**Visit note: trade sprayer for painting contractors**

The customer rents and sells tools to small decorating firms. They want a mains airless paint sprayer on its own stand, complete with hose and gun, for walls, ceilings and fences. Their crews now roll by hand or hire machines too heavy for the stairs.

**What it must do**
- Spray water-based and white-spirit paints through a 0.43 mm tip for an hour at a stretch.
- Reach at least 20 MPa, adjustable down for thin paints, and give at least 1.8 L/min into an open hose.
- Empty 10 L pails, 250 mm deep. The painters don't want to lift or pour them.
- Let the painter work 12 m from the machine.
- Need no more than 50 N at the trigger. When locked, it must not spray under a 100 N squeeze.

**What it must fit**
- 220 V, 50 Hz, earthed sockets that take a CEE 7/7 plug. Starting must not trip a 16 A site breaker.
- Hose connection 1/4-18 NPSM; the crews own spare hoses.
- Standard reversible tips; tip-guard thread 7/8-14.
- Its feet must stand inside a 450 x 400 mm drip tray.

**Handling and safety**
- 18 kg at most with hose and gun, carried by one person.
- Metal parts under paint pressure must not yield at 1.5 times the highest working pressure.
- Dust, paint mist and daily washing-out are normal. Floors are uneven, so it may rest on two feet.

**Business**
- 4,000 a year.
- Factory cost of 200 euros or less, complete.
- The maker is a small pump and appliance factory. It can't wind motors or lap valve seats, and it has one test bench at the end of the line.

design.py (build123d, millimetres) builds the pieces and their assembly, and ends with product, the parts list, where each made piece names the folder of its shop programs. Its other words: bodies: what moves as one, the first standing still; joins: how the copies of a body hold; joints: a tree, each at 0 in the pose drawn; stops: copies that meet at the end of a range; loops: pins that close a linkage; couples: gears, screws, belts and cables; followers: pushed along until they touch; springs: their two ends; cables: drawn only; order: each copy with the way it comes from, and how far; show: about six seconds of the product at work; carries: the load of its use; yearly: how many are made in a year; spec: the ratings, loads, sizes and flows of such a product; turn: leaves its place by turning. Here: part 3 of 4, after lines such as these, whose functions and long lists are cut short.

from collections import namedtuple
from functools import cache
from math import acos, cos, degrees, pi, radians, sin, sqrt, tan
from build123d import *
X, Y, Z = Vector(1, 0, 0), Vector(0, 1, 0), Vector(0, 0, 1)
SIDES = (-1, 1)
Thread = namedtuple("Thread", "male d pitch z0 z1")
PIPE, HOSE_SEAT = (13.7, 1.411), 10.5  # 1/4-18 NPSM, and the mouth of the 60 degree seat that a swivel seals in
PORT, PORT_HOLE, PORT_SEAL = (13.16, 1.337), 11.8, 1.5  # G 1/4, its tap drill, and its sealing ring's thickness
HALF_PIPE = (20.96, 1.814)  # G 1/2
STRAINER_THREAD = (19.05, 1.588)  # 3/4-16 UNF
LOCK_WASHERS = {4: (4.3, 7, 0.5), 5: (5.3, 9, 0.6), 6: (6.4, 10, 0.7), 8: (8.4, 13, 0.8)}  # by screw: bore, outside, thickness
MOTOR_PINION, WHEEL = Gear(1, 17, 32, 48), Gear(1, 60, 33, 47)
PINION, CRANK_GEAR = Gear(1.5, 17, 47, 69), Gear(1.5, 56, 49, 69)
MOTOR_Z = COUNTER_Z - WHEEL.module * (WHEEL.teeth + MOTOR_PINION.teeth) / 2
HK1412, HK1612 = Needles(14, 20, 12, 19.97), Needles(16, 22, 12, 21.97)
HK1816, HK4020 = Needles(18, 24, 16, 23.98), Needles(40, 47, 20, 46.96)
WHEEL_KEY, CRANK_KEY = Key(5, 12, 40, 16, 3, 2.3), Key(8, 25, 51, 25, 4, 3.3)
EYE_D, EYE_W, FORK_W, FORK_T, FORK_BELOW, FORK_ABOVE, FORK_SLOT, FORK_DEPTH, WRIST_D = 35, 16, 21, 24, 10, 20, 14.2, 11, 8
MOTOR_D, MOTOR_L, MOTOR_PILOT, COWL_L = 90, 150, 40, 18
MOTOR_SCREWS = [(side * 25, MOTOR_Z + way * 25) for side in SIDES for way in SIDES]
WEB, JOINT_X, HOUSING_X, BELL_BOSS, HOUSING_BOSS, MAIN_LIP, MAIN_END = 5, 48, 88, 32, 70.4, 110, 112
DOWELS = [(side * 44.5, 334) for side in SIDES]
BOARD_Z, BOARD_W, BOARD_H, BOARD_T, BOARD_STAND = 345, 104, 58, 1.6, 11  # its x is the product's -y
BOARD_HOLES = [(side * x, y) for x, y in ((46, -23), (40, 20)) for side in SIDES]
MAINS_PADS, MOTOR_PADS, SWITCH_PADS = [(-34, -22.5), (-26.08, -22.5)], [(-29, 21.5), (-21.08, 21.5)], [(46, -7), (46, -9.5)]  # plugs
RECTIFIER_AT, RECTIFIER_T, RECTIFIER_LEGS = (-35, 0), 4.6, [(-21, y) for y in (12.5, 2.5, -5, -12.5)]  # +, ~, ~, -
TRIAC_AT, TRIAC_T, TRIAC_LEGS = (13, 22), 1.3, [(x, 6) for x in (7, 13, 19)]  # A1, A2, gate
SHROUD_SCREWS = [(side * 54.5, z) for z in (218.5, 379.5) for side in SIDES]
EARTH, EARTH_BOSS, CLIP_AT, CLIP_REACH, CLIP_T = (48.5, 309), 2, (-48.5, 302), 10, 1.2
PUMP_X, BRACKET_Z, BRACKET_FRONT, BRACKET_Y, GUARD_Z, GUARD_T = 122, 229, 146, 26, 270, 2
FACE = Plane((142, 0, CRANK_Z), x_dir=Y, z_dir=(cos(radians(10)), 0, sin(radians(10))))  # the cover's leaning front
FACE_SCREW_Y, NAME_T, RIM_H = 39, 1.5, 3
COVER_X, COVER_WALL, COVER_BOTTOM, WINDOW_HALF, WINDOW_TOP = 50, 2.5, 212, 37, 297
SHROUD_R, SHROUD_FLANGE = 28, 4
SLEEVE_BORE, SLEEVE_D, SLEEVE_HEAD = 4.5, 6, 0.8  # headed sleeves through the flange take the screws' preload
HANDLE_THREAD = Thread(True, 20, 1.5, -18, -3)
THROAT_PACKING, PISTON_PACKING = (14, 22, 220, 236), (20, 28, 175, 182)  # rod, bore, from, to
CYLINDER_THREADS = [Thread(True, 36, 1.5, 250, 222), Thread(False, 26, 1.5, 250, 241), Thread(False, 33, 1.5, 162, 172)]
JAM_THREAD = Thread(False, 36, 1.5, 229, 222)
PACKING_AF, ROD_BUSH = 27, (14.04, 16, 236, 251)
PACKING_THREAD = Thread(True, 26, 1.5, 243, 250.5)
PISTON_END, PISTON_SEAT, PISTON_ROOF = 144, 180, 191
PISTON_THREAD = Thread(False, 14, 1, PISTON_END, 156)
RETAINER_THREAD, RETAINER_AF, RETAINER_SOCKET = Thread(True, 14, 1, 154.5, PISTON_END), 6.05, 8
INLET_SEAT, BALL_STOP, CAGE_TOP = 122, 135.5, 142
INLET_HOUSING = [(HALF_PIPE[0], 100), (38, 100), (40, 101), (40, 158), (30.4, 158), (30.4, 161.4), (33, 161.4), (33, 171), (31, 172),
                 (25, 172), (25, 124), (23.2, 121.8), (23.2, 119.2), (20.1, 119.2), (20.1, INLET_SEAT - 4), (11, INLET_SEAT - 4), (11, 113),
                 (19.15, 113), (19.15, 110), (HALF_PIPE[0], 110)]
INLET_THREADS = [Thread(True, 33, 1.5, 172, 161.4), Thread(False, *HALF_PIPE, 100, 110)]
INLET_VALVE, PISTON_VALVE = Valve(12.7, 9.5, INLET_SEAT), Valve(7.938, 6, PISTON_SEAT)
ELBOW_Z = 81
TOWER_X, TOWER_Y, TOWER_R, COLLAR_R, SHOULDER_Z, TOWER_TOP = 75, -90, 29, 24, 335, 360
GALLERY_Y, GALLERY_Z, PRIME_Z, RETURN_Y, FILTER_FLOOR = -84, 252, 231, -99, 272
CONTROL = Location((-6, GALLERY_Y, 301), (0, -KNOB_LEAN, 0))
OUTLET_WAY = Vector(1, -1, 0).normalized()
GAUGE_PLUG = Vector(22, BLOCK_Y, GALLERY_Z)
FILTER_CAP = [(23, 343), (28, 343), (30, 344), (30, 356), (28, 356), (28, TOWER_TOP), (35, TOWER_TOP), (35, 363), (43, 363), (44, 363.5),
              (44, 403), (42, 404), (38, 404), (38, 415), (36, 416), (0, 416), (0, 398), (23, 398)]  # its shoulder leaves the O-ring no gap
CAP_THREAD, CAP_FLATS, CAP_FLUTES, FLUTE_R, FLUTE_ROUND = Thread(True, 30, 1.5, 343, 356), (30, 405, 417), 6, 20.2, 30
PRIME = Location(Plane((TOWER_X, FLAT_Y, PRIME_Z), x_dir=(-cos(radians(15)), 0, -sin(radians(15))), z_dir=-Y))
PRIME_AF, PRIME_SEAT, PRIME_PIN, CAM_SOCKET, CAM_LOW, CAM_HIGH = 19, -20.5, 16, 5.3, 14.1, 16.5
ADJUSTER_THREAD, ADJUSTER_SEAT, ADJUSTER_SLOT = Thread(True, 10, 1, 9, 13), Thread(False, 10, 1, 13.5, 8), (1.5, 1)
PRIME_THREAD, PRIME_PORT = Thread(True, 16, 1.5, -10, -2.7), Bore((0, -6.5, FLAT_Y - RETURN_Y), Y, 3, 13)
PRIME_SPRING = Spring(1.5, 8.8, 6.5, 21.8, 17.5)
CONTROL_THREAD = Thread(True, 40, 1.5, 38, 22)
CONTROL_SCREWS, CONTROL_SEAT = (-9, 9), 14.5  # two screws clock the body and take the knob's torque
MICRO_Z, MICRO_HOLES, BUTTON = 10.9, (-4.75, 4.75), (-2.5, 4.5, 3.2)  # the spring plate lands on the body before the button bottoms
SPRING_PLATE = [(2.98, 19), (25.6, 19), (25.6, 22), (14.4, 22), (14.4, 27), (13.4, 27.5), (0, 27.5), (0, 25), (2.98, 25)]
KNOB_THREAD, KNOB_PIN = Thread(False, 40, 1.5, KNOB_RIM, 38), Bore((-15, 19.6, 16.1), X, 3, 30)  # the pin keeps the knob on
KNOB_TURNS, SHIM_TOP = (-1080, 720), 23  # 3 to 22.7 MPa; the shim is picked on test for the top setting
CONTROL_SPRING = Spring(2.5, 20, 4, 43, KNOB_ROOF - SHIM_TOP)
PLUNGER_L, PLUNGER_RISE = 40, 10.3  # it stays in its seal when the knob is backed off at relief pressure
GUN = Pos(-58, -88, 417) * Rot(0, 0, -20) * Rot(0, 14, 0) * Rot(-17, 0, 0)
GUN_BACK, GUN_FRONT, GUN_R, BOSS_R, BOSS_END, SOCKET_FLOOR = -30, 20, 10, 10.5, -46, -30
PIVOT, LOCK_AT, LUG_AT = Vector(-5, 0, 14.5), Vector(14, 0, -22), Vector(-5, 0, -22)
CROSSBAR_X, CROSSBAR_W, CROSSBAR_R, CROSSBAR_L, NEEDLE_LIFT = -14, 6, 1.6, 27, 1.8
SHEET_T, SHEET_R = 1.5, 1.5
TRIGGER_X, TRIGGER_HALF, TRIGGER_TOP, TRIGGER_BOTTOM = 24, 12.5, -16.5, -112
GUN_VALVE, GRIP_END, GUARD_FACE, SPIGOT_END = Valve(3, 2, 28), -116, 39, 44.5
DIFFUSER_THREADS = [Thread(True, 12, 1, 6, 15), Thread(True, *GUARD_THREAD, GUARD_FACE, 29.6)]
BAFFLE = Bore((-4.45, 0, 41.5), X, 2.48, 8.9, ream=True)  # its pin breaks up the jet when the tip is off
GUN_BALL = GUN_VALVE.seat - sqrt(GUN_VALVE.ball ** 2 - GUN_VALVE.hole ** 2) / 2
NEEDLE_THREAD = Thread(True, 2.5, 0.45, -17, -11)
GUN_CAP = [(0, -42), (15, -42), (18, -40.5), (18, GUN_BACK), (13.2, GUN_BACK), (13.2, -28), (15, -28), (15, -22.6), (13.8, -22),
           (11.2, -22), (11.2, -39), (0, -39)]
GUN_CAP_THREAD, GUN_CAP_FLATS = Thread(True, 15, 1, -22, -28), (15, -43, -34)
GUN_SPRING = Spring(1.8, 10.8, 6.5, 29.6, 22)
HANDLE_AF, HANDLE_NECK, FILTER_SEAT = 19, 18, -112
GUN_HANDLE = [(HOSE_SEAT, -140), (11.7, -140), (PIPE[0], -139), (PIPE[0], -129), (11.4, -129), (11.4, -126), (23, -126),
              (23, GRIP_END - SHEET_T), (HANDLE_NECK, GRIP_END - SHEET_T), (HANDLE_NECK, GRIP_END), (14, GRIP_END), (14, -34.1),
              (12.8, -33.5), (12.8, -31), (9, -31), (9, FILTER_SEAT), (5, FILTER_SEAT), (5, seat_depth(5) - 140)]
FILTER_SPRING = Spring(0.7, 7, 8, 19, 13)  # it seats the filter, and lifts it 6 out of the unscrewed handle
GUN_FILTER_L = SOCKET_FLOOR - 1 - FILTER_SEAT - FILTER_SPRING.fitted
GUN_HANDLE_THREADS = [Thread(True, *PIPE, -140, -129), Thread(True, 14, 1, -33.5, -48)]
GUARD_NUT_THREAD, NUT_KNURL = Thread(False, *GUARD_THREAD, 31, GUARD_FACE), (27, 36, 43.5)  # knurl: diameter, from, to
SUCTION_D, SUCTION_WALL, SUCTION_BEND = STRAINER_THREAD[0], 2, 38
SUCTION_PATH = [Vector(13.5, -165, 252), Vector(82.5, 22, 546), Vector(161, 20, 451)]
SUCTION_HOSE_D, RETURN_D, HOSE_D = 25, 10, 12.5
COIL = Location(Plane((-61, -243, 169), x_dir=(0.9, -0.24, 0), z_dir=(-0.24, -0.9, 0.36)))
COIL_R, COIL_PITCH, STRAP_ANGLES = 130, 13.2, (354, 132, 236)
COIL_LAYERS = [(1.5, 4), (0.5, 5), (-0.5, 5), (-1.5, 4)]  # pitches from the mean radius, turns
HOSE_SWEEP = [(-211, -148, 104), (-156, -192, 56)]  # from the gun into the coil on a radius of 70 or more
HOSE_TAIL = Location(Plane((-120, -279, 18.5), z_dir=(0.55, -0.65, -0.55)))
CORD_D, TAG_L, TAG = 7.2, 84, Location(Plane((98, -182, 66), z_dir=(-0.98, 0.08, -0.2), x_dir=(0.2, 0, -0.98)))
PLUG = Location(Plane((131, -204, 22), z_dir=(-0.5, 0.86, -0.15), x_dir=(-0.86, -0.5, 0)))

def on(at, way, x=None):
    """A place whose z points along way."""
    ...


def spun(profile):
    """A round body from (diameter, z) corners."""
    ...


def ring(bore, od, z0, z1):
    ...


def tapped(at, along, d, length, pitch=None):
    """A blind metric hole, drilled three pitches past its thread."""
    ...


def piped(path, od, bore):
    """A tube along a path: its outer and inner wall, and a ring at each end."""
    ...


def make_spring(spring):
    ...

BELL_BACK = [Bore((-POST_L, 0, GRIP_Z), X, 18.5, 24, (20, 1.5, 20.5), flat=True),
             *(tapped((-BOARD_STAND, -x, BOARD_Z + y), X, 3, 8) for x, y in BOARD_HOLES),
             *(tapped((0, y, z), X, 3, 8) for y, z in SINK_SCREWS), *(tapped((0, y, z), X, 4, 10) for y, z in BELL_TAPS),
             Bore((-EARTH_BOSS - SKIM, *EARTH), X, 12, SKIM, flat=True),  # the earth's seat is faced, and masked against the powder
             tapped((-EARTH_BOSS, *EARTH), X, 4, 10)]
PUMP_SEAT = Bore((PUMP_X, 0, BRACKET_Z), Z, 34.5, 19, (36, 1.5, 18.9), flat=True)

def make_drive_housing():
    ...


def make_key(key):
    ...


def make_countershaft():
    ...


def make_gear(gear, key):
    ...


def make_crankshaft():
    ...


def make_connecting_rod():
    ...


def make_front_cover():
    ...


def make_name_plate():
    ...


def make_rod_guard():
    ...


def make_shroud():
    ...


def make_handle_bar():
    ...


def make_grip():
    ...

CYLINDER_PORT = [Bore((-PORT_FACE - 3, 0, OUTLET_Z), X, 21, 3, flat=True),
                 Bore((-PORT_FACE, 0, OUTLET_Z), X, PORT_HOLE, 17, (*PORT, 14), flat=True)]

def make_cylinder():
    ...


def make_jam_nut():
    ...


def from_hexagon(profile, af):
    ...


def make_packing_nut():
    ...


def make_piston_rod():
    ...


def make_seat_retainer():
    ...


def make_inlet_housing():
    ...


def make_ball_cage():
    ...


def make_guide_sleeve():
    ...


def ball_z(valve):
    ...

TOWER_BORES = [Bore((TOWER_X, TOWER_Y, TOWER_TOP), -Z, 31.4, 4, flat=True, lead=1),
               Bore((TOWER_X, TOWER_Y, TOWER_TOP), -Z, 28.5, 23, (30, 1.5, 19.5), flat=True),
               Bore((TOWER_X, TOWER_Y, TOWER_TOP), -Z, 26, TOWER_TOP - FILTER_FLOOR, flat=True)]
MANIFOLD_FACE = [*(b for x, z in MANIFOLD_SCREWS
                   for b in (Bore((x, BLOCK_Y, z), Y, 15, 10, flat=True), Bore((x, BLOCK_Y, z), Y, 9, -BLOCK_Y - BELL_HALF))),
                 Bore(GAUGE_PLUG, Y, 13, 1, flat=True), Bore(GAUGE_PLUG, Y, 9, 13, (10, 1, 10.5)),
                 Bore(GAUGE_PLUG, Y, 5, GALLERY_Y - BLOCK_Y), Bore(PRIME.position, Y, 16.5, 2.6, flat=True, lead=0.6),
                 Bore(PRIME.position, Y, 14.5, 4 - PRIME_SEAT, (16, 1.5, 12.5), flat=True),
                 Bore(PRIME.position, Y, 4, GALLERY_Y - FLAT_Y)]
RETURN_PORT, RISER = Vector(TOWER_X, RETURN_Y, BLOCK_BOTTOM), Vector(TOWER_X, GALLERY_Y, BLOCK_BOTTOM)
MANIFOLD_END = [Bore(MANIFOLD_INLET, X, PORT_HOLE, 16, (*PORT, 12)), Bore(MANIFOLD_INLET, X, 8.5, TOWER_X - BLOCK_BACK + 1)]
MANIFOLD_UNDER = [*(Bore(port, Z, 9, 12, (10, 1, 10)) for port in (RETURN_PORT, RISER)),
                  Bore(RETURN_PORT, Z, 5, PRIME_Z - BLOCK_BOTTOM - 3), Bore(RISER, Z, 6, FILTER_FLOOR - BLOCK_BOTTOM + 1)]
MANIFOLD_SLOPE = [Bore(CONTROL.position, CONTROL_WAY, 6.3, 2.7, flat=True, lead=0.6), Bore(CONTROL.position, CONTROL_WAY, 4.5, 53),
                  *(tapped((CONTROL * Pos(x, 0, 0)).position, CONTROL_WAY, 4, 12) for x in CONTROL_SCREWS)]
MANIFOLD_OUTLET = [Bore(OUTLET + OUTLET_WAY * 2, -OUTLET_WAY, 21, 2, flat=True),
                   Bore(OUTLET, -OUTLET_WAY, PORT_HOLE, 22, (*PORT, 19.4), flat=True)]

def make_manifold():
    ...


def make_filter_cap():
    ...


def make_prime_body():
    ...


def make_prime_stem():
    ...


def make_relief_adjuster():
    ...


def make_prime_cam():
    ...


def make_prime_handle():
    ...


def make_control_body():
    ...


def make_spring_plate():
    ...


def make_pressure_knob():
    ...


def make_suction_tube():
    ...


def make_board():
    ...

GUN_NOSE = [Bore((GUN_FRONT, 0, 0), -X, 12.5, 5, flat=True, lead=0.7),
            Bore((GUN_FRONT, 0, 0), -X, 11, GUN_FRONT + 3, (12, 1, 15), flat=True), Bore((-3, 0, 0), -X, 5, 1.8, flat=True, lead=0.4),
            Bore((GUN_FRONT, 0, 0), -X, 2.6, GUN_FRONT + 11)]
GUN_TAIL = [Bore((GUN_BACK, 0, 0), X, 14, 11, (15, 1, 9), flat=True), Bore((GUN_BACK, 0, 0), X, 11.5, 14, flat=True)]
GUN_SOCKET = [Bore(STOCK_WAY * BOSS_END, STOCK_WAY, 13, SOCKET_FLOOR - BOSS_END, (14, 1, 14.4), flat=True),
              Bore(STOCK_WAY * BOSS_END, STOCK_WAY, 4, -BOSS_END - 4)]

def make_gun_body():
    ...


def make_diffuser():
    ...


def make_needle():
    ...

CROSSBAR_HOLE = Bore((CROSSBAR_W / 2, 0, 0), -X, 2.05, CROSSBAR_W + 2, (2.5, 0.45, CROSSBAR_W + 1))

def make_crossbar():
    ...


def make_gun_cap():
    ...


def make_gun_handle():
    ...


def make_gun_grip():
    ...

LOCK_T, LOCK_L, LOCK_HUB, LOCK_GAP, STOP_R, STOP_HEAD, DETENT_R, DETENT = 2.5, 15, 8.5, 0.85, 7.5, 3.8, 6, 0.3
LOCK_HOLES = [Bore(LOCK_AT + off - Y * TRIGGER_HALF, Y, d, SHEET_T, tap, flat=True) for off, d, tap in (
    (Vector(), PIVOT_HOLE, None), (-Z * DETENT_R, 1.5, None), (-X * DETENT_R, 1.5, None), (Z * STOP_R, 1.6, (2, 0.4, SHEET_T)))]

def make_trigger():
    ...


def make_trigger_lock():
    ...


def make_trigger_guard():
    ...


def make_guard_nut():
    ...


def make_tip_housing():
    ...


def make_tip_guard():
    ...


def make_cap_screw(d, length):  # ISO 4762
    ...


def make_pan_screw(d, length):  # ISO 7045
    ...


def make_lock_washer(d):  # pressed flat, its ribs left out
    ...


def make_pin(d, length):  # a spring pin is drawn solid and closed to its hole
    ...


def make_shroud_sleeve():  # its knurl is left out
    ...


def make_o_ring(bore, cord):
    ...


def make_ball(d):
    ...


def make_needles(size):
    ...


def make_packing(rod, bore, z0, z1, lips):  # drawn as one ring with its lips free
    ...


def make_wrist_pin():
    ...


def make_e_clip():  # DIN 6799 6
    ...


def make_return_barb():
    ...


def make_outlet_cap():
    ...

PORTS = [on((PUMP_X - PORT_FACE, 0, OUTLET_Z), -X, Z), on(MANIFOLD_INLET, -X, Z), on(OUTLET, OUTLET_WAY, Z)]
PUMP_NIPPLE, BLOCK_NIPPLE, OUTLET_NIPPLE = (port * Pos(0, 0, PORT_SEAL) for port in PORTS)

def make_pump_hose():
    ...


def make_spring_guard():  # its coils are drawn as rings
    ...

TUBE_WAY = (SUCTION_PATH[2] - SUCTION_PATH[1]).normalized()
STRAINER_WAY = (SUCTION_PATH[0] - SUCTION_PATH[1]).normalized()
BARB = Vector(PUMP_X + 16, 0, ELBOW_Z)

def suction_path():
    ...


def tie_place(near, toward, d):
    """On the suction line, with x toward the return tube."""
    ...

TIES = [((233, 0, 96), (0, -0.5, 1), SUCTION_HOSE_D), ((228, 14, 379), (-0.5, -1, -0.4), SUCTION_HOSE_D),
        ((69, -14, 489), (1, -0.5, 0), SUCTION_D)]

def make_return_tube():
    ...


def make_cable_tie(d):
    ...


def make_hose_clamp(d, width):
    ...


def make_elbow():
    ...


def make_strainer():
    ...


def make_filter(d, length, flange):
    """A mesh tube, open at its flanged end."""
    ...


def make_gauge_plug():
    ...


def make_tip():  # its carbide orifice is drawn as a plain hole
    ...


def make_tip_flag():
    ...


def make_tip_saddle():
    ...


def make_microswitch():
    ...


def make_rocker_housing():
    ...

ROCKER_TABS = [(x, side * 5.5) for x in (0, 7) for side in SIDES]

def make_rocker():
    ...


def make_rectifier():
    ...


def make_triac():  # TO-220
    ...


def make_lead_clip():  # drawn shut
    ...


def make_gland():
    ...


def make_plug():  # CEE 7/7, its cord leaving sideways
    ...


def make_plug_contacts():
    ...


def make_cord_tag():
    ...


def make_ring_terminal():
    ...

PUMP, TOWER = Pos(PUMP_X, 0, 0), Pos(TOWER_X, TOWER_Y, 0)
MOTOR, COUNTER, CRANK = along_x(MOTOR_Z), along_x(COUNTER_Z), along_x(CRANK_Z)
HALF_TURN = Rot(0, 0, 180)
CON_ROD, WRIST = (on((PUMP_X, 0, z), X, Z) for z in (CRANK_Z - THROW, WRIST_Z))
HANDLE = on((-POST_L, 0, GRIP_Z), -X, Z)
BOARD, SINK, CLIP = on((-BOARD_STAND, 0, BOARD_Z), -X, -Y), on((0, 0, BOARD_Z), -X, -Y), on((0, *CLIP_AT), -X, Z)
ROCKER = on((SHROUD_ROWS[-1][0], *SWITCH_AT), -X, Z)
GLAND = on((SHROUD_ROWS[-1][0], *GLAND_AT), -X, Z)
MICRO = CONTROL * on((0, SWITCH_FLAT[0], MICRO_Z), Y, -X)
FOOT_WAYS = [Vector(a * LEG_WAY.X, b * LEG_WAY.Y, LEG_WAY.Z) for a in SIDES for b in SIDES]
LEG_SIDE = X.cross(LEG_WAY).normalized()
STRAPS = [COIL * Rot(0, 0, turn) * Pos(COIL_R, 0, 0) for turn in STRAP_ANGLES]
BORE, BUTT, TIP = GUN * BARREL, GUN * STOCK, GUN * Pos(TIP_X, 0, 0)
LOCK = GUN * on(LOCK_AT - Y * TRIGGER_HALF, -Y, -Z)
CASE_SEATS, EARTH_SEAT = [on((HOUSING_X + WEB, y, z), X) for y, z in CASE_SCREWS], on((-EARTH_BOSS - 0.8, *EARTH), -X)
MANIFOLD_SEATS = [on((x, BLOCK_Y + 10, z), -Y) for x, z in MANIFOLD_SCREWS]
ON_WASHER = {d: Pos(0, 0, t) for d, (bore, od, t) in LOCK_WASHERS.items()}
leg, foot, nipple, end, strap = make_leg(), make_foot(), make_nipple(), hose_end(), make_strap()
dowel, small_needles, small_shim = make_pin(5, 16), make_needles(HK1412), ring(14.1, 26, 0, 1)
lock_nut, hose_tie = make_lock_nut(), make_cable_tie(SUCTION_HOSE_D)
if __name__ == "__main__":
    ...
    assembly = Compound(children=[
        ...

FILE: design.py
        *[COUNTER * Pos(0, 0, x) * small_needles for x in (BELL_BOSS - 12.5, HOUSING_BOSS + 0.5)],  # Countershaft bearing
        *[COUNTER * Pos(0, 0, x) * small_shim for x in (BELL_BOSS, PINION.z1 + 0.2)],  # Countershaft washer

        CRANK * Pos(0, 0, BELL_BOSS - 12.5) * make_needles(HK1612),  # Rear crank bearing-1
        CRANK * Pos(0, 0, MAIN_LIP - HK4020.length) * make_needles(HK4020),  # Main bearing-1
        CRANK * Pos(0, 0, BELL_BOSS) * ring(16.1, 29, 0, 1),  # Rear crank washer-1
        CRANK * Pos(0, 0, CRANK_GEAR.z1 + 0.2) * ring(40.1, 60, 0, 1),  # Front crank washer-1
        COUNTER * HALF_TURN * make_countershaft(),  # Countershaft-1
        COUNTER * HALF_TURN * make_key(WHEEL_KEY),  # Wheel key-1
        COUNTER * HALF_TURN * make_gear(WHEEL, WHEEL_KEY),  # First gear-1
        CRANK * make_crankshaft(),  # Crankshaft-1
        CRANK * make_key(CRANK_KEY),  # Crank key-1
        CRANK * make_gear(CRANK_GEAR, CRANK_KEY),  # Crank gear-1
        *[on((JOINT_X - 8, y, z), X) * dowel for y, z in DOWELS],  # Dowel
        Pos() * make_drive_housing(),  # Drive housing-1
        *[seat * make_lock_washer(5) for seat in CASE_SEATS],  # Case washer
        *[seat * ON_WASHER[5] * make_cap_screw(5, 55) for seat in CASE_SEATS],  # Case screw
        CON_ROD * make_connecting_rod(),  # Connecting rod-1
        CON_ROD * Pos(0, 0, -EYE_W / 2) * make_needles(HK1816),  # Rod bearing-1
        WRIST * make_wrist_pin(),  # Wrist pin-1
        WRIST * Pos(0, 0, -FORK_T / 2 - 1.02) * make_e_clip(),  # Wrist clip-1
        PUMP * make_cylinder(),  # Cylinder-1
        PUMP * make_jam_nut(),  # Jam nut-1
        PUMP * make_packing_nut(),  # Packing nut-1
        PUMP * ring(*ROD_BUSH),  # Rod bush-1
        PUMP * make_packing(*THROAT_PACKING, 5),  # Throat seal-1
        PUMP * make_packing(*PISTON_PACKING, 3),  # Piston seal-1
        PUMP * make_piston_rod(),  # Piston rod-1
        PUMP * make_seat_retainer(),  # Seat retainer-1
        PUMP * ring(PISTON_VALVE.hole, 12.9, PISTON_SEAT - 3, PISTON_SEAT),  # Piston seat-1
        PUMP * ring(10, 12.9, PISTON_SEAT, PISTON_SEAT + 1),  # Piston seat washer-1
        PUMP * Pos(0, 0, ball_z(PISTON_VALVE)) * make_ball(PISTON_VALVE.ball),  # Piston ball-1

        PUMP * make_inlet_housing(),  # Inlet housing-1
        PUMP * Pos(0, 0, 159.7) * make_o_ring(29.5, 2.5),  # Inlet O-ring-1
        PUMP * make_ball_cage(),  # Ball cage-1
        PUMP * make_guide_sleeve(),  # Guide sleeve-1
        PUMP * ring(INLET_VALVE.hole, 20, INLET_SEAT - 4, INLET_SEAT),  # Inlet seat-1
        PUMP * Pos(0, 0, INLET_SEAT - 1.5) * make_o_ring(19.5, 2),  # Seat O-ring-1
        PUMP * Pos(0, 0, ball_z(INLET_VALVE)) * make_ball(INLET_VALVE.ball),  # Inlet ball-1
        on((BRACKET_FRONT, 0, GUARD_Z), X, Y) * make_rod_guard(),  # Rod guard-1
        *[on((BRACKET_FRONT + GUARD_T, side * BRACKET_Y, GUARD_Z), X) * make_pan_screw(4, 10) for side in SIDES],  # Guard screw
        Pos() * make_front_cover(),  # Front cover-1
        Location(FACE) * make_name_plate(),  # Name plate-1
        *[Location(FACE) * Pos(side * FACE_SCREW_Y, 0, NAME_T) * make_pan_screw(4, 12) for side in SIDES],  # Cover screw

        Pos() * make_shroud(),  # Shroud-1
        *[on((0, y, z), -X) * make_shroud_sleeve() for y, z in SHROUD_SCREWS],  # Shroud sleeve
        *[on((-SHROUD_FLANGE - SLEEVE_HEAD, y, z), -X) * make_pan_screw(4, 12) for y, z in SHROUD_SCREWS],  # Shroud screw
        HANDLE * make_handle_bar(),  # Handle bar-1
        HANDLE * make_grip(),  # Grip-1
        BOARD * make_board(),  # Board-1
        *[BOARD * Pos(x, y, BOARD_T) * make_pan_screw(3, 8) for x, y in BOARD_HOLES],  # Board screw
        SINK * make_rectifier(),  # Rectifier-1
        SINK * Pos(*RECTIFIER_AT, RECTIFIER_T) * make_pan_screw(3, 10),  # Rectifier screw-1
        SINK * make_triac(),  # Triac-1
        SINK * Pos(*TRIAC_AT, TRIAC_T) * make_pan_screw(3, 8),  # Triac screw-1
        CLIP * make_lead_clip(),  # Lead clip-1
        CLIP * Pos(0, 0, 2 * CLIP_T) * make_pan_screw(4, 10),  # Clip screw-1
        on((-EARTH_BOSS, *EARTH), -X, Z) * make_ring_terminal(),  # Earth terminal-1
        EARTH_SEAT * make_lock_washer(4),  # Earth washer-1
        EARTH_SEAT * ON_WASHER[4] * make_pan_screw(4, 8),  # Earth screw-1
        ROCKER * make_rocker_housing(),  # Mains switch-1
        ROCKER * Pos(0, 0, 1) * Rot(0, -10, 0) * make_rocker(),  # Mains rocker-1
        GLAND * make_gland(),  # Cable gland-1
        GLAND * from_hexagon([(16, -7.5), (26, -7.5), (26, -COVER_WALL), (16, -COVER_WALL)], 22),  # Gland nut-1
        TAG * make_cord_tag(),  # Cord tag-1
        PLUG * make_plug(),  # Plug-1
        PLUG * make_plug_contacts(),  # Plug contacts-1
        Pos() * make_manifold(),  # Manifold-1
        *[seat * make_lock_washer(8) for seat in MANIFOLD_SEATS],  # Manifold washer
        *[seat * ON_WASHER[8] * make_cap_screw(8, 50) for seat in MANIFOLD_SEATS],  # Manifold screw
        *[place * make_gauge_plug() for place in (on(GAUGE_PLUG + Y * 0.5, -Y), on(RISER, -Z))],  # Gauge plug
        TOWER * make_filter_cap(),  # Filter cap-1
        TOWER * Pos(0, 0, TOWER_TOP - 2.4) * make_o_ring(27.5, 2),  # Cap O-ring-1
        TOWER * Pos(0, 0, FILTER_FLOOR) * make_filter(20.5, FILTER_CAP[-1][1] - FILTER_FLOOR, 25.8),  # Manifold filter-1
        *[port * ring(14.2, 17.9, 0, PORT_SEAL) for port in PORTS],  # Port seal
        *[place * nipple for place in (PUMP_NIPPLE, BLOCK_NIPPLE, OUTLET_NIPPLE)],  # Nipple
        OUTLET_NIPPLE * make_outlet_cap(),  # Outlet cap-1
        Pos() * make_pump_hose(),  # Pump hose-1
        *[place * Pos(0, 0, 16) * end for place in (PUMP_NIPPLE, BLOCK_NIPPLE)],  # Pump hose end
        PRIME * make_prime_body(),  # Prime body-1
        PRIME * Pos(0, 0, -1.5) * make_o_ring(13.2, 1.8),  # Prime O-ring-1
        PRIME * ring(2, 14.3, PRIME_SEAT - 3, PRIME_SEAT),  # Prime seat-1
        PRIME * ring(4, 14.3, PRIME_SEAT - 4, PRIME_SEAT - 3),  # Seat washer-1
        PRIME * make_prime_stem(),  # Prime stem-1
        PRIME * Pos(0, 0, -11.4) * make_o_ring(7, 1.5),  # Stem O-ring-1
        PRIME * Pos(0, 0, -8.5) * make_spring(PRIME_SPRING),  # Prime spring-1
        PRIME * make_relief_adjuster(),  # Relief adjuster-1
        PRIME * make_prime_cam(),  # Prime cam-1
        PRIME * make_prime_handle(),  # Prime handle-1
        PRIME * on((0, -13, PRIME_PIN), Y) * make_pin(2.5, 26),  # Prime pin-1
        CONTROL * make_control_body(),  # Control body-1
        *[CONTROL * Pos(x, 0, CONTROL_SEAT) * make_cap_screw(4, 25) for x in CONTROL_SCREWS],  # Control screw
        CONTROL * Pos(0, 0, -1.5) * make_o_ring(3, 2),  # Plunger O-ring-1
        CONTROL * Pos(0, 0, SPRING_PLATE[-1][1] - PLUNGER_L) * make_pin(3, PLUNGER_L),  # Plunger-1
        CONTROL * make_spring_plate(),  # Spring plate-1
        CONTROL * ring(15, 21, SHIM_TOP - 1, SHIM_TOP),  # Control shim-1
        CONTROL * Pos(0, 0, SHIM_TOP) * make_spring(CONTROL_SPRING),  # Control spring-1
        CONTROL * make_pressure_knob(),  # Pressure knob-1
        CONTROL * on(Vector(KNOB_PIN.at) + X * 5, X) * make_pin(3, 20),  # Knob pin-1
        MICRO * make_microswitch(),  # Pressure switch-1
        MICRO * on(BUTTON, Y) * make_pin(2, 3.6),  # Pressure switch button-1
        *[MICRO * Pos(x, 0, 6.4) * make_pan_screw(2, 10) for x in MICRO_HOLES],  # Switch screw
        on(RETURN_PORT, -Z) * ring(10.2, 13.9, 0, 1),  # Barb seal-1
        on(RETURN_PORT, -Z, X) * make_return_barb(),  # Return barb-1
        Pos() * make_return_tube(),  # Return tube-1
        on(RETURN_PORT - Z * 11, -Z, (0.5, -0.86, 0)) * make_hose_clamp(RETURN_D, 6),  # Return clamp-1
        PUMP * Pos(0, 0, INLET_HOUSING[0][1]) * ring(21, 28, -2, 0),  # Elbow seal-1
        PUMP * Pos(0, 0, ELBOW_Z) * make_elbow(),  # Inlet elbow-1
        Pos() * piped(suction_path(), SUCTION_HOSE_D, SUCTION_D),  # Suction hose-1
        on(BARB + X * 14, X, (0, 0.6, 0.8)) * make_hose_clamp(SUCTION_HOSE_D, 9),  # Suction clamp-1
        on(SUCTION_PATH[2], TUBE_WAY) * spun([(SUCTION_D, -35), (27, -35), (27, 2), (24.7, 2), (24.7, -34), (SUCTION_D, -34)]),  # Ferrule-1
        Pos() * make_suction_tube(),  # Suction tube-1
        on(SUCTION_PATH[0], STRAINER_WAY) * make_strainer(),  # Strainer-1
        *[tie_place(*tie) * hose_tie for tie in TIES[:2]],  # Hose tie
        tie_place(*TIES[2]) * make_cable_tie(SUCTION_D),  # Tube tie-1
        GUN * make_gun_body(),  # Gun body-1
        BORE * make_diffuser(),  # Diffuser-1
        BORE * ring(GUN_VALVE.hole, 4, GUN_VALVE.seat, GUN_VALVE.seat + 3),  # Gun seat-1
        BORE * on((-4, 0, BAFFLE.at[2]), X) * make_pin(2.5, 8),  # Diffuser pin-1
        BORE * Pos(0, 0, 16.4) * make_o_ring(9.5, 1.5),  # Diffuser O-ring-1
        BORE * Pos(0, 0, -4) * make_o_ring(2.5, 1.5),  # Needle O-ring-1
        BORE * make_needle(),  # Needle-1
        BORE * Pos(0, 0, GUN_BALL) * make_ball(GUN_VALVE.ball),  # Needle ball-1
        GUN * Pos(CROSSBAR_X, 0, 0) * make_crossbar(),  # Crossbar-1
        BORE * Pos(0, 0, GUN_CAP[-1][1]) * make_spring(GUN_SPRING),  # Gun spring-1
        BORE * make_gun_cap(),  # Gun cap-1
        BUTT * make_gun_handle(),  # Gun handle-1
        BUTT * ring(5, 12.9, SOCKET_FLOOR - 1, SOCKET_FLOOR),  # Handle washer-1
        BUTT * on((0, 0, SOCKET_FLOOR - 1), -Z) * make_filter(6.8, GUN_FILTER_L, 8.8),  # Gun filter-1
        BUTT * Pos(0, 0, FILTER_SEAT) * make_spring(FILTER_SPRING),  # Filter spring-1
        BUTT * Pos(0, 0, GRIP_END) * make_gun_grip(),  # Gun grip-1
        GUN * make_trigger(),  # Trigger-1
        GUN * on(PIVOT - Y * TRIGGER_HALF, -Y) * make_pan_screw(4, 30),  # Trigger screw-1
        LOCK * make_trigger_lock(),  # Trigger lock-1
        LOCK * Pos(DETENT_R, 0, 1 - DETENT) * make_ball(2),  # Lock ball-1
        LOCK * Pos(-STOP_R, 0, 0) * make_cap_screw(2, 3),  # Stop screw-1
        LOCK * Pos(0, 0, LOCK_T + LOCK_GAP - 0.5) * ring(4.3, 9, 0, 0.5),  # Wave washer-1
        LOCK * Pos(0, 0, LOCK_T + LOCK_GAP) * make_pan_screw(4, 10),  # Lock screw-1
        *[GUN * on(at, Y) * lock_nut for at in (PIVOT + Y * TRIGGER_HALF, LOCK_AT - Y * (TRIGGER_HALF - SHEET_T))],  # Lock nut
        GUN * make_trigger_guard(),  # Trigger guard-1
        BORE * make_guard_nut(),  # Guard nut-1
        BORE * make_tip_housing(),  # Tip housing-1
        GUN * make_tip_guard(),  # Tip guard-1
        BORE * ring(4.5, 8.9, SPIGOT_END - 0.25, SPIGOT_END + 2.75),  # Tip seal-1
        BORE * make_tip_saddle(),  # Tip saddle-1
        TIP * make_tip(),  # Tip-1
        TIP * make_tip_flag(),  # Tip flag-1
        *[place * end for place in (BUTT * on((0, 0, GUN_HANDLE[0][1]), -Z), HOSE_TAIL * on((0, 0, 10), -Z))],  # Hose end
        BUTT * on((0, 0, -166), -Z) * make_spring_guard(),  # Spring guard-1
        *[place * strap for place in STRAPS],  # Strap
    ])

GREY, RED, BLACK, BRONZE = "#d4d5d8 paint", "#f0492c plastic", "black plastic", "#5f4f38 aluminium"
STAINLESS, HARD_STAINLESS, GEAR_STEEL = "stainless steel 303", "stainless steel 420", "case-hardening steel 16MnCr5"
ALUMINIUM, DIE_CAST, NYLON = "aluminium 6061-T6", "aluminium A380", "PA6-GF30"
MADE = {  # material, finish
    "Leg": ("mild steel S235", GREY), "Stand plate": ("mild steel S235", GREY), "Cord bar": ("mild steel S235", GREY),
    "Foot": ("rubber NR", "black rubber"), "End bell": (DIE_CAST, GREY), "Drive housing": (DIE_CAST, "aluminium"),
    "Countershaft": (GEAR_STEEL, "steel"), "First gear": (GEAR_STEEL, "steel"),
    "Crankshaft": (GEAR_STEEL, "steel"), "Crank gear": (GEAR_STEEL, "steel"), "Connecting rod": (GEAR_STEEL, "blackened steel"),
    "Front cover": ("ABS", BLACK), "Name plate": ("aluminium 5052-H32", "#26272b paint"), "Rod guard": ("acrylic", "clear"),
    "Shroud": ("ABS V0", BLACK), "Handle bar": (ALUMINIUM, "aluminium"), "Grip": ("rubber EPDM", "#f0492c rubber"),
    "Board": ("FR4", "green"), "Cylinder": (STAINLESS, "stainless steel"), "Jam nut": ("free-cutting steel 11SMnPb30", "zinc steel"),
    "Packing nut": ("brass C360", "brass"), "Piston rod": (HARD_STAINLESS, "chrome"),
    "Seat retainer": (STAINLESS, "stainless steel"), "Inlet housing": (STAINLESS, "stainless steel"),
    "Ball cage": (STAINLESS, "stainless steel"), "Guide sleeve": ("acetal (POM)", "white plastic"),
    "Relief adjuster": ("brass C360", "brass"), "Suction tube": ("aluminium 6063-T6", "aluminium"),
    "Manifold": (ALUMINIUM, BRONZE), "Filter cap": (ALUMINIUM, BRONZE), "Prime body": (STAINLESS, "stainless steel"),
    "Prime stem": (HARD_STAINLESS, "stainless steel"), "Prime spring": ("spring steel", "steel"), "Prime cam": (NYLON, RED),
    "Prime handle": (NYLON, RED), "Control body": (ALUMINIUM, "#4a1512 aluminium"), "Spring plate": ("brass C360", "brass"),
    "Control spring": ("spring steel", "steel"), "Pressure knob": (NYLON, RED),
    "Gun body": (ALUMINIUM, "#2b2c30 aluminium"), "Diffuser": (STAINLESS, "stainless steel"),
    "Needle": (STAINLESS, "stainless steel"), "Crossbar": ("stainless steel 304", "stainless steel"),
    "Gun spring": ("spring steel", "steel"), "Gun cap": (ALUMINIUM, "#a8302e aluminium"),
    "Gun handle": (STAINLESS, "stainless steel"), "Gun grip": ("rubber NBR", "#333436 rubber"),
    "Trigger": ("stainless steel 304", "chrome"), "Trigger lock": ("stainless steel 304", "stainless steel"),
    "Trigger guard": ("stainless steel 304", "stainless steel"), "Guard nut": (ALUMINIUM, "aluminium"),
    "Tip guard": ("PA6", "#b8322f plastic"), "Tip housing": (STAINLESS, "stainless steel"),
    "Filter spring": ("stainless steel 304", "steel"),
}
pieces = {name: {"folder": name.lower().replace(" ", "_"), "material": material, "finish": finish}
          for name, (material, finish) in MADE.items()}


def bought(name, material, finish, *threads, **more):
    return {"bought": name, "material": material, "finish": finish, "threads": listed(threads), **more}


def listed(threads):
    """Threads of a turned piece, or tapped holes, as the shop lists them."""
    return [{"male": t.male, "d": t.d, "pitch": t.pitch, "from": [0, 0, t.z0], "to": [0, 0, t.z1]} if isinstance(t, Thread) else
            {"male": False, "d": t.tap[0], "pitch": t.tap[1], "from": Vector(t.at), "to": Vector(t.at) + t.along * t.tap[2]}
            for t in threads if isinstance(t, Thread) or t.tap]

for name, threads in {
        "End bell": BELL_BACK[:1], "Handle bar": [HANDLE_THREAD], "Drive housing": [PUMP_SEAT],
        "Cylinder": CYLINDER_THREADS + CYLINDER_PORT, "Jam nut": [JAM_THREAD], "Packing nut": [PACKING_THREAD],
        "Piston rod": [PISTON_THREAD], "Seat retainer": [RETAINER_THREAD],
        "Inlet housing": INLET_THREADS,
        "Manifold": TOWER_BORES + MANIFOLD_FACE + MANIFOLD_END + MANIFOLD_UNDER + MANIFOLD_SLOPE + MANIFOLD_OUTLET,
        "Filter cap": [CAP_THREAD], "Prime body": [PRIME_THREAD, ADJUSTER_SEAT], "Relief adjuster": [ADJUSTER_THREAD],
        "Control body": [CONTROL_THREAD], "Pressure knob": [KNOB_THREAD],
        "Gun body": GUN_NOSE + GUN_TAIL + GUN_SOCKET, "Diffuser": DIFFUSER_THREADS, "Needle": [NEEDLE_THREAD], "Crossbar": [CROSSBAR_HOLE],
        "Gun cap": [GUN_CAP_THREAD], "Gun handle": GUN_HANDLE_THREADS, "Guard nut": [GUARD_NUT_THREAD],
        "Trigger": LOCK_HOLES}.items():
    pieces[name]["threads"] = listed(threads)

MOTOR_UNIT = "permanent-magnet DC motor 220 V 900 W 4000 rpm, with cowled fan, thermal switch and hardened pinion shaft"
MICRO_UNIT = "sealed subminiature microswitch with gold contacts and plug-in leads, 0.1 A 30 V"
ROCKER_UNIT = "rocker switch 21 x 24, 2-pole, 10 A 250 V"
PLUG_UNIT, GLAND_UNIT = "mains plug CEE 7/7 on a cord 3 x 1 mm2", "nylon cable gland M16 x 1.5"
HOSE_UNIT, SHORT_HOSE = (f"conductive airless hose 1/4 in x {length}, {core} core, 1/4-18 NPSM, burst 91 MPa"
                         for length, core in (("15 m", "nylon"), ("420 mm", "PTFE")))
TIP_UNIT, SUCTION_UNIT = "reversible airless tip 517 (0.43 mm)", "solvent suction hose 19 x 25, UHMWPE liner, with crimped ferrule"
SWIVEL = Thread(False, *PIPE, -10, 0)
pieces |= {name: {"bought": size} for name, size in {  # pan screws without a lock nut or washer have a locking patch
    "Deck screw": "ISO4762 M6x16", "Motor screw": "ISO4762 M6x16", "Case screw": "ISO4762 M5x55", "Manifold screw": "ISO4762 M8x50",
    "Guard screw": "ISO7045 M4x10", "Cover screw": "ISO7045 M4x12", "Shroud screw": "ISO7045 M4x12", "Board screw": "ISO7045 M3x8",
    "Earth screw": "ISO7045 M4x8", "Rectifier screw": "ISO7045 M3x10", "Triac screw": "ISO7045 M3x8", "Clip screw": "ISO7045 M4x10",
    "Control screw": "ISO4762 M4x25", "Switch screw": "ISO7045 M2x10", "Dowel": "ISO2338 5x16", "Wrist clip": "DIN6799 6"}.items()}
# The trigger is washed with the gun, so its fasteners are stainless like itself; their threads are waxed against galling
pieces |= {name: {"bought": size, "material": "stainless steel 304", "finish": "stainless steel"} for name, size in {
    "Trigger screw": "ISO7045 M4x30", "Lock screw": "ISO7045 M4x10", "Stop screw": "ISO4762 M2x3", "Lock nut": "ISO10511 M4"}.items()}
pieces["Wave washer"] = {"bought": "DIN137 M4", "material": "stainless spring steel 301", "finish": "stainless steel"}
pieces |= {name: bought(f"O-ring {size} FKM, 90 Shore A", "rubber FKM", "black rubber") for name, size in {
    "Inlet O-ring": "29.5 x 2.5", "Seat O-ring": "19.5 x 2", "Cap O-ring": "27.5 x 2", "Stem O-ring": "7 x 1.5", "Plunger O-ring": "3 x 2",
    "Prime O-ring": "13.2 x 1.8", "Diffuser O-ring": "9.5 x 1.5", "Needle O-ring": "2.5 x 1.5"}.items()}
pieces |= {f"{name} washer": bought("ribbed lock washer {} x {} x {}".format(*LOCK_WASHERS[d]), "spring steel", "blackened steel")
           for name, d in (("Deck", 6), ("Motor", 6), ("Case", 5), ("Manifold", 8), ("Earth", 4))}
BEARINGS = {"Countershaft bearing": HK1412, "Rear crank bearing": HK1612, "Main bearing": HK4020, "Rod bearing": HK1816}
pieces |= {name: bought(f"drawn cup needle bearing HK{n.bore}{n.length}, {n.bore} x {n.od} x {n.length}", "bearing steel", "steel")
           for name, n in BEARINGS.items()}
pieces |= {
    "Motor": bought(MOTOR_UNIT, "steel", "black paint", *(tapped((z - MOTOR_Z, y, 0), -Z, 6, 12) for y, z in MOTOR_SCREWS), grams=3900),
    "Motor shaft": bought(MOTOR_UNIT, "hardened steel", "steel", grams=400),
    "Countershaft washer": bought("thrust washer 14 x 26 x 1", "hardened steel", "steel"),
    "Rear crank washer": bought("thrust washer 16 x 29 x 1", "hardened steel", "steel"),
    "Front crank washer": bought("thrust washer 40 x 60 x 1", "hardened steel", "steel"),
    "Wheel key": bought("parallel key DIN6885 A 5 x 5 x 12", "steel C45", "steel"),
    "Crank key": bought("parallel key DIN6885 A 8 x 7 x 25", "steel C45", "steel"),
    "Wrist pin": bought("grooved clevis pin 8 x 27, hardened", "hardened steel", "steel"),
    "Throat seal": bought("V-packing set 14 x 22 x 16, five rings between glands", "leather and UHMWPE", "white plastic"),
    "Piston seal": bought("self-adjusting triple-lip packing 20 x 28 x 7, 400 bar", "UHMWPE and rubber FKM", "white plastic"),
    "Rod bush": bought("wrapped plain bush 14 x 16 x 15, PTFE-lined bronze", "phosphor bronze", "bronze"),
    "Piston ball": bought("ball 7.938, stainless 440C", "stainless steel 440C", "stainless steel"),
    "Inlet ball": bought("ball 12.7, stainless 440C", "stainless steel 440C", "stainless steel"),
    "Piston seat": bought("carbide valve seat 6 x 13 x 3", "tungsten carbide", "steel"),
    "Inlet seat": bought("carbide valve seat 9.5 x 20 x 4", "tungsten carbide", "steel"),
    "Prime seat": bought("carbide valve seat 2 x 14.3 x 3", "tungsten carbide", "steel"),
    # the nylon washers are drawn as tightened
    "Piston seat washer": bought("nylon sealing washer 10 x 13 x 1", "PA6", "white plastic"),
    "Seat washer": bought("nylon sealing washer 4 x 14.3 x 1", "PA6", "white plastic"),
    "Handle washer": bought("nylon sealing washer 5 x 13 x 1", "PA6", "white plastic"),
    "Shroud sleeve": bought("headed, knurled compression limiter M4, 4.5 x 6 x 4", "steel", "zinc steel"),
    "Rectifier": bought("bridge rectifier GBJ2506, 25 A 600 V, legs formed", "epoxy", BLACK, grams=7),
    "Triac": bought("logic-level triac BTA16-600SW, 16 A 600 V, insulated tab, legs formed", "epoxy", BLACK, grams=2),
    "Lead clip": bought("nylon P-clip for a 4 mm bundle", "PA66", BLACK),
    "Earth terminal": bought("crimp ring terminal M4", "copper", "tin"),
    "Mains switch": bought(ROCKER_UNIT, "PA66", BLACK), "Mains rocker": bought(ROCKER_UNIT, "PA66", RED),
    "Cable gland": bought(GLAND_UNIT, "PA6", BLACK, Thread(True, 16, 1.5, 0, -8)),
    "Gland nut": bought("nylon locknut M16 x 1.5", "PA6", BLACK, Thread(False, 16, 1.5, -COVER_WALL, -7.5)),
    "Plug": bought(PLUG_UNIT, "PVC", BLACK), "Plug contacts": bought(PLUG_UNIT, "brass", "nickel"),
    "Gauge plug": bought("taper screw plug DIN906 M10x1, brass", "brass", "brass", Thread(True, 10, 1, 0, -8)),
    "Manifold filter": bought("manifold filter, 60 mesh", "stainless steel", "stainless steel", grams=15),
    "Gun filter": bought("gun stick filter, 60 mesh", "stainless steel", "stainless steel", grams=4),
    "Nipple": bought("nipple G 1/4 x 1/4 NPSM, 400 bar", "stainless steel", "stainless steel", Thread(True, *PORT, 0, -10),
                     Thread(True, *PIPE, 5, 16)),
    "Port seal": bought("soft aluminium sealing ring DIN7603 A 14 x 18 x 1.5", "aluminium", "aluminium"),
    "Barb seal": bought("soft aluminium sealing ring DIN7603 A 10 x 14 x 1", "aluminium", "aluminium"),
    "Outlet cap": bought("screw-on thread protection cap 1/4 NPSM", "LDPE", "#1238c8 plastic", Thread(False, *PIPE, 6, 16)),
    "Pump hose": bought(SHORT_HOSE, "TPU over braid, lined with PTFE", "black rubber"),
    "Pump hose end": bought(SHORT_HOSE, "stainless steel", "zinc steel", SWIVEL),
    "Prime pin": bought("slotted spring pin ISO 8752 2.5 x 26", "spring steel", "steel"),
    "Knob pin": bought("slotted spring pin ISO 8752 3 x 20", "spring steel", "steel"),
    "Plunger": bought("hardened stainless dowel pin 3 x 40", "stainless steel 420", "stainless steel"),
    "Control shim": bought("shim ring DIN988 15 x 21 x 1", "steel", "steel"),
    "Pressure switch": bought(MICRO_UNIT, "PBT", BLACK), "Pressure switch button": bought(MICRO_UNIT, "PBT", RED),
    "Return barb": bought("hose barb M10x1 for a 7 mm tube", "stainless steel", "stainless steel", Thread(True, 10, 1, 0, -8)),
    "Return tube": bought("clear PVC hose 7 x 10", "soft PVC", "clear", flexible=True),
    "Return clamp": bought("worm-drive hose clamp 8-12, black", "stainless steel", "blackened steel"),
    "Suction clamp": bought("worm-drive hose clamp 16-27", "stainless steel", "stainless steel"),
    "Elbow seal": bought("flat rubber washer 21 x 28 x 2, FFKM", "rubber FFKM", "black rubber"),
    "Inlet elbow": bought("nylon hose elbow G 1/2 x 19", "PA6", BLACK, Thread(True, *HALF_PIPE, 19, 28)),
    "Suction hose": bought(SUCTION_UNIT, "rubber EPDM, lined with UHMWPE", "black rubber"),
    "Ferrule": bought(SUCTION_UNIT, "aluminium", "aluminium"),
    "Strainer": bought("inlet strainer 3/4-16", "PP", BLACK, Thread(False, *STRAINER_THREAD, -12, 0)),
    "Hose tie": bought("cable tie 3.6 x 140", "PA66", BLACK), "Tube tie": bought("cable tie 3.6 x 140", "PA66", BLACK),
    "Tip": bought(TIP_UNIT, "stainless steel", "stainless steel"), "Tip flag": bought(TIP_UNIT, "PA6", "#b8322f plastic"),
    "Tip seal": bought("gasket for a reversible tip, 4.5 x 8.9 x 3", "rubber FKM", "black rubber"),
    "Tip saddle": bought("metal saddle seat for a reversible tip", "stainless steel", "stainless steel"),
    "Gun seat": bought("lapped carbide valve seat 2 x 4 x 3", "tungsten carbide", "steel"),
    "Needle ball": bought("carbide ball 3", "tungsten carbide", "steel"),
    "Diffuser pin": bought("stainless dowel pin 2.5 x 8", "stainless steel 303", "stainless steel"),
    "Lock ball": bought("ball 2, stainless 440C", "stainless steel 440C", "stainless steel"),
    "Hose end": bought(HOSE_UNIT, "stainless steel", "zinc steel", SWIVEL),
    "Spring guard": bought(HOSE_UNIT, "spring steel", "blackened steel"),
    "Strap": bought("packing strap 10 x 1", "PP", "white plastic", flexible=True),
    "Cord tag": bought("wrap-round cable label", "PP", "white plastic", flexible=True),
}


def at(place, x=0, y=0, z=0):
    return (place * Pos(x, y, z)).position


def way(place, v):
    return at(place, *v) - place.position


def line(d, finish, *stations):
    """A hose, cord or lead. A station is [point, heading, body], or a point that heads from the one before to the one after."""
    points = [Vector(s[0] if isinstance(s, list) else s) for s in stations]
    ways = [Vector(s[1]) if isinstance(s, list) else points[k + 1] - points[k - 1] for k, s in enumerate(stations)]
    bodies = [s[2] if isinstance(s, list) and s[2:] else "frame" for s in stations]
    return {"d": d, "finish": finish, "through": [[body, p, w.normalized()] for body, p, w in zip(bodies, points, ways)]}


def coiled(angle, r, h):
    return [at(COIL * Rot(0, 0, angle), r, 0, h), way(COIL * Rot(0, 0, angle), Y)]


def hinge(name, on, moves, place, axis=Z, **more):
    return {"name": name, "type": "hinge", "on": on, "moves": moves, "at": place.position, "axis": way(place, axis), **more}


def put(copies, towards=None, travel=30, **more):
    copies = [name if name[0] == "@" or name[-1].isdigit() else name + "-1" for name in ([copies] if isinstance(copies, str) else copies)]
    return {"put": copies, **({"from": towards, "travel": travel} if towards else {}), **more}


def every(name, count):
    return [f"{name}-{k + 1}" for k in range(count)]


def group(name, *steps):
    return {"group": name, "steps": list(steps)}


slots = [(COIL_R + layer * COIL_PITCH, (k - (turns - 1) / 2) * COIL_PITCH * (-1) ** n) for n, (layer, turns) in enumerate(COIL_LAYERS[::-1])
         for k in range(turns)]
hose = line(HOSE_D, "#17181b rubber", *([at(BUTT, z=z), way(BUTT, -Z), "gun"] for z in (-165, -276)),
            *HOSE_SWEEP, *[coiled(a, r, h) for r, h in slots for a in range(281, 641, 45)][:-1],
            [at(HOSE_TAIL, z=-15), way(HOSE_TAIL, Z)])
cord = line(CORD_D, "black rubber", [at(PLUG, 0, 41, 22), way(PLUG, Y)], *([at(TAG, z=z), way(TAG, Z)] for z in (0, TAG_L)),
            (-50, -172, 36), (-114, -172, 48), (-141, -165, 87), (-122, -140, 126), (-35, -104, 122),
            (70, -112, 125), (132, -140, 106), (152, -162, 78), (112, -168, 55), (20, -160, 46),
            (-74, -158, 47), (-122, -156, 80), (-104, -138, 115), (-26, -110, 114), (70, -118, 117), (120, -138, 98), (122, -150, 74),
            (80, -150, 62), (-10, -138, 64), (-90, -125, 60), (-140, -95, 80), (-160, -62, 118), (-165, -35, 165), (-215, 0, 195),
            (-238, 14, 222), [at(GLAND, z=25), X], [at(GLAND, z=-8), X])
tabs = [[at(ROCKER, x, y, -20), X] for x, y in ROCKER_TABS]
pads = lambda *places: [[at(BOARD, x, y, BOARD_T), way(BOARD, -Z)] for x, y in places]
cord_end = [at(GLAND, z=-8), X]
leads = [
    *(line(2.4, colour, cord_end, (-174, y, 262), (-172, y, 300), (-160, y / 2, 322), [tab[0], -X])
      for colour, y, tab in zip(("brown", "blue"), (-44, 44), tabs)),
    line(2.4, "green", cord_end, (-172, 46, 250), (-160, 48, 290), (-90, 44, 306), [(-14, EARTH[0], 292), Z],
         [(-EARTH_BOSS - 2.3, EARTH[0], EARTH[1] - 15), Z]),
    *(line(2.4, colour, tab, (-110, y, 326), (-50, y + 22, 324), pad)
      for colour, y, tab, pad in zip(("brown", "blue"), (-2, 8), tabs[2:], pads(*MAINS_PADS[::-1]))),
    *(line(2.4, colour, [(-60, y, MOTOR_Z + sqrt(MOTOR_D ** 2 / 4 - y * y)), Z], (-52, y + 6, 345), (-38, pad[0].Y, 364), pad)
      for colour, y, pad in zip(("black", "red"), (10, 4), pads(*MOTOR_PADS))),
    *(line(2, "black", *([at(MICRO, x - 5, -5, z), Y] for z in (6, 15)), *([at(CLIP, CLIP_REACH - x, y, 2 + CLIP_T), Y] for y in (-5, 5)),
           (-10, -33 + x, 308 - x), (-30, -38 + x, 318), (-32, -44, 332 - x), pad) for x, pad in zip((-1, 1), pads(*SWITCH_PADS))),
]

OUT, UPWARD, AHEAD, LEFT = way(PRIME, Z), way(CONTROL, Z), way(GUN, X), way(GUN, Y)
BELOW = way(BUTT, -Z)
# The seat retainer, adjuster, needle, gun cap and handle bar go in with threadlocker and the taper plugs with sealant
# Hoses come with their ends and spring guard fitted and are bent into place: here each is put by itself
order = [
    group("stand", put("Stand plate"), put(every("Leg", 2), -Z), put("Cord bar", LEG_SIDE),
          *(put(foot, -w, 40) for foot, w in zip(every("Foot", 4), FOOT_WAYS))),
    put("@stand"),
    group("drive", put("End bell"), put(["Countershaft bearing-1", "Rear crank bearing", *every("Dowel", 2)], X, 45),
          put(["Motor", "Motor shaft"], -X, 55), put(every("Motor washer", 4), X, 60), put(every("Motor screw", 4), X, 60),
          put(["Countershaft washer-1", "Rear crank washer"], X),
          group("countershaft", put("Countershaft"), put("Wheel key", -Z, 10), put("First gear", -X)), put("@countershaft", X, 40),
          group("crank", put("Crankshaft"), put("Crank key", Z, 10), put("Crank gear", -X, 55)), put("@crank", X, 60),
          put(["Countershaft washer-2", "Front crank washer"], X, 70),
          group("housing", put("Drive housing"), put(["Countershaft bearing-2", "Main bearing"], -X, 65)), put("@housing", X, 90),
          put(every("Case washer", 4), X, 60), put(every("Case screw", 4), X, 100),
          group("rod", put("Connecting rod"), put("Rod bearing", X)), put("@rod", X, 45)),
    put("@drive", Z), put(every("Deck washer", 4), -Z), put(every("Deck screw", 4), -Z),
    group("pump", put("Cylinder"), put("Jam nut", Z, 35),
          group("piston", put("Piston rod"), put("Piston ball", -Z, 50), put("Piston seat washer", -Z, 40), put("Piston seat", -Z, 40),
                put("Seat retainer", -Z, 35)),
          put("@piston", -Z, 140), put("Throat seal", Z, 75), group("gland", put("Packing nut"), put("Rod bush", -Z, 20)),
          put("@gland", Z, 60), put("Piston seal", -Z, 45),
          group("inlet", put("Inlet housing"), put("Inlet O-ring", Z, 20), put("Inlet seat", Z, 60), put("Seat O-ring", Z, 60),
                put("Inlet ball", Z, 60), put("Ball cage", Z, 55), put("Guide sleeve", Z, 35)),
          put("@inlet", -Z, 35), put("Port seal-1", -X), put("Nipple-1", -X, 15),
          put("Elbow seal", -Z), put("Inlet elbow", -Z, 15)),
    put("@pump", -Z, 80), put("Wrist pin", X, 45), put("Wrist clip", path=[(0, 0, -11), (0, 16, 0), (50, 0, 0)]),
    put("Rod guard", X), put(every("Guard screw", 2), X), put("Front cover", X, 110), put("Name plate", FACE.z_dir),
    put(every("Cover screw", 2), FACE.z_dir), put("Pump hose end-1", -X, 130),
    group("board", put("Board"), put(["Rectifier", "Triac"], X, 15)), put("@board", -X), put(every("Board screw", 4), -X),
    put(["Rectifier screw", "Triac screw"], -X, 40), put("Earth terminal", -X), put("Earth washer", -X), put("Earth screw", -X),
    group("manifold", put("Manifold"), put("Gauge plug", -Y), put("Gauge plug-2", -Z),
          put("Port seal-2", -X), put("Nipple-2", -X), put("Port seal-3", OUTLET_WAY), put("Nipple-3", OUTLET_WAY),
          put("Outlet cap", OUTLET_WAY), put("Barb seal", -Z), put("Return barb", -Z),
          put("Manifold filter", Z, 95), group("filter cap", put("Filter cap"), put("Cap O-ring", -Z, 20)), put("@filter cap", Z, 60),
          group("control", put("Control body"), put(["Pressure switch", "Pressure switch button"], Y), put(every("Switch screw", 2), Y)),
          put("Plunger O-ring", UPWARD, 10), put("@control", UPWARD), put(every("Control screw", 2), UPWARD, 50),
          group("plunger", put("Spring plate"), put("Plunger", -UPWARD, 10)), put("@plunger", UPWARD, 70),
          put("Control shim", UPWARD), put("Control spring", UPWARD), put("Pressure knob", UPWARD, 55), put("Knob pin", way(CONTROL, -X))),

    put("@manifold", -Y), put(every("Manifold washer", 2), -Y), put(every("Manifold screw", 2), -Y, 65),
    put("Lead clip", -X), put("Clip screw", -X),
    group("shroud", put("Shroud"), put(every("Shroud sleeve", 4), -X, 20), put(["Mains switch", "Mains rocker"], -X),
          put("Cable gland", -X), put("Gland nut", X, 200)),
    put("@shroud", -X, 175), put(every("Shroud screw", 4), -X, 20), put("Handle bar", -X), put("Grip", -X, 140),
    put("Seat washer-1", OUT), put("Prime seat", OUT),
    group("prime valve", put("Prime body"), put("Prime O-ring", -OUT), put("Relief adjuster", OUT, 10), put("Prime spring", -OUT, 35),
          group("stem", put("Prime stem"), put("Stem O-ring", -OUT, 15)), put("@stem", -OUT, 45)),
    put("@prime valve", OUT), put("Prime cam", OUT), put("Prime handle", OUT), put("Prime pin", way(PRIME, Y)),
    put("Pump hose end-2", path=[(-12, 0, 0), (0, -50, 0)]), put("Pump hose", in_place="threaded"),
    group("suction hose", put("Suction hose"), put("Suction clamp", -X, 25), put("Ferrule", -TUBE_WAY, 40)), put("@suction hose", X, 30),
    put("Suction tube", -TUBE_WAY, 40), put("Strainer", STRAINER_WAY, 15),
    put("Return clamp", -Z, 15), put("Return tube", in_place="threaded"), put([*every("Hose tie", 2), "Tube tie"], in_place="tied"),
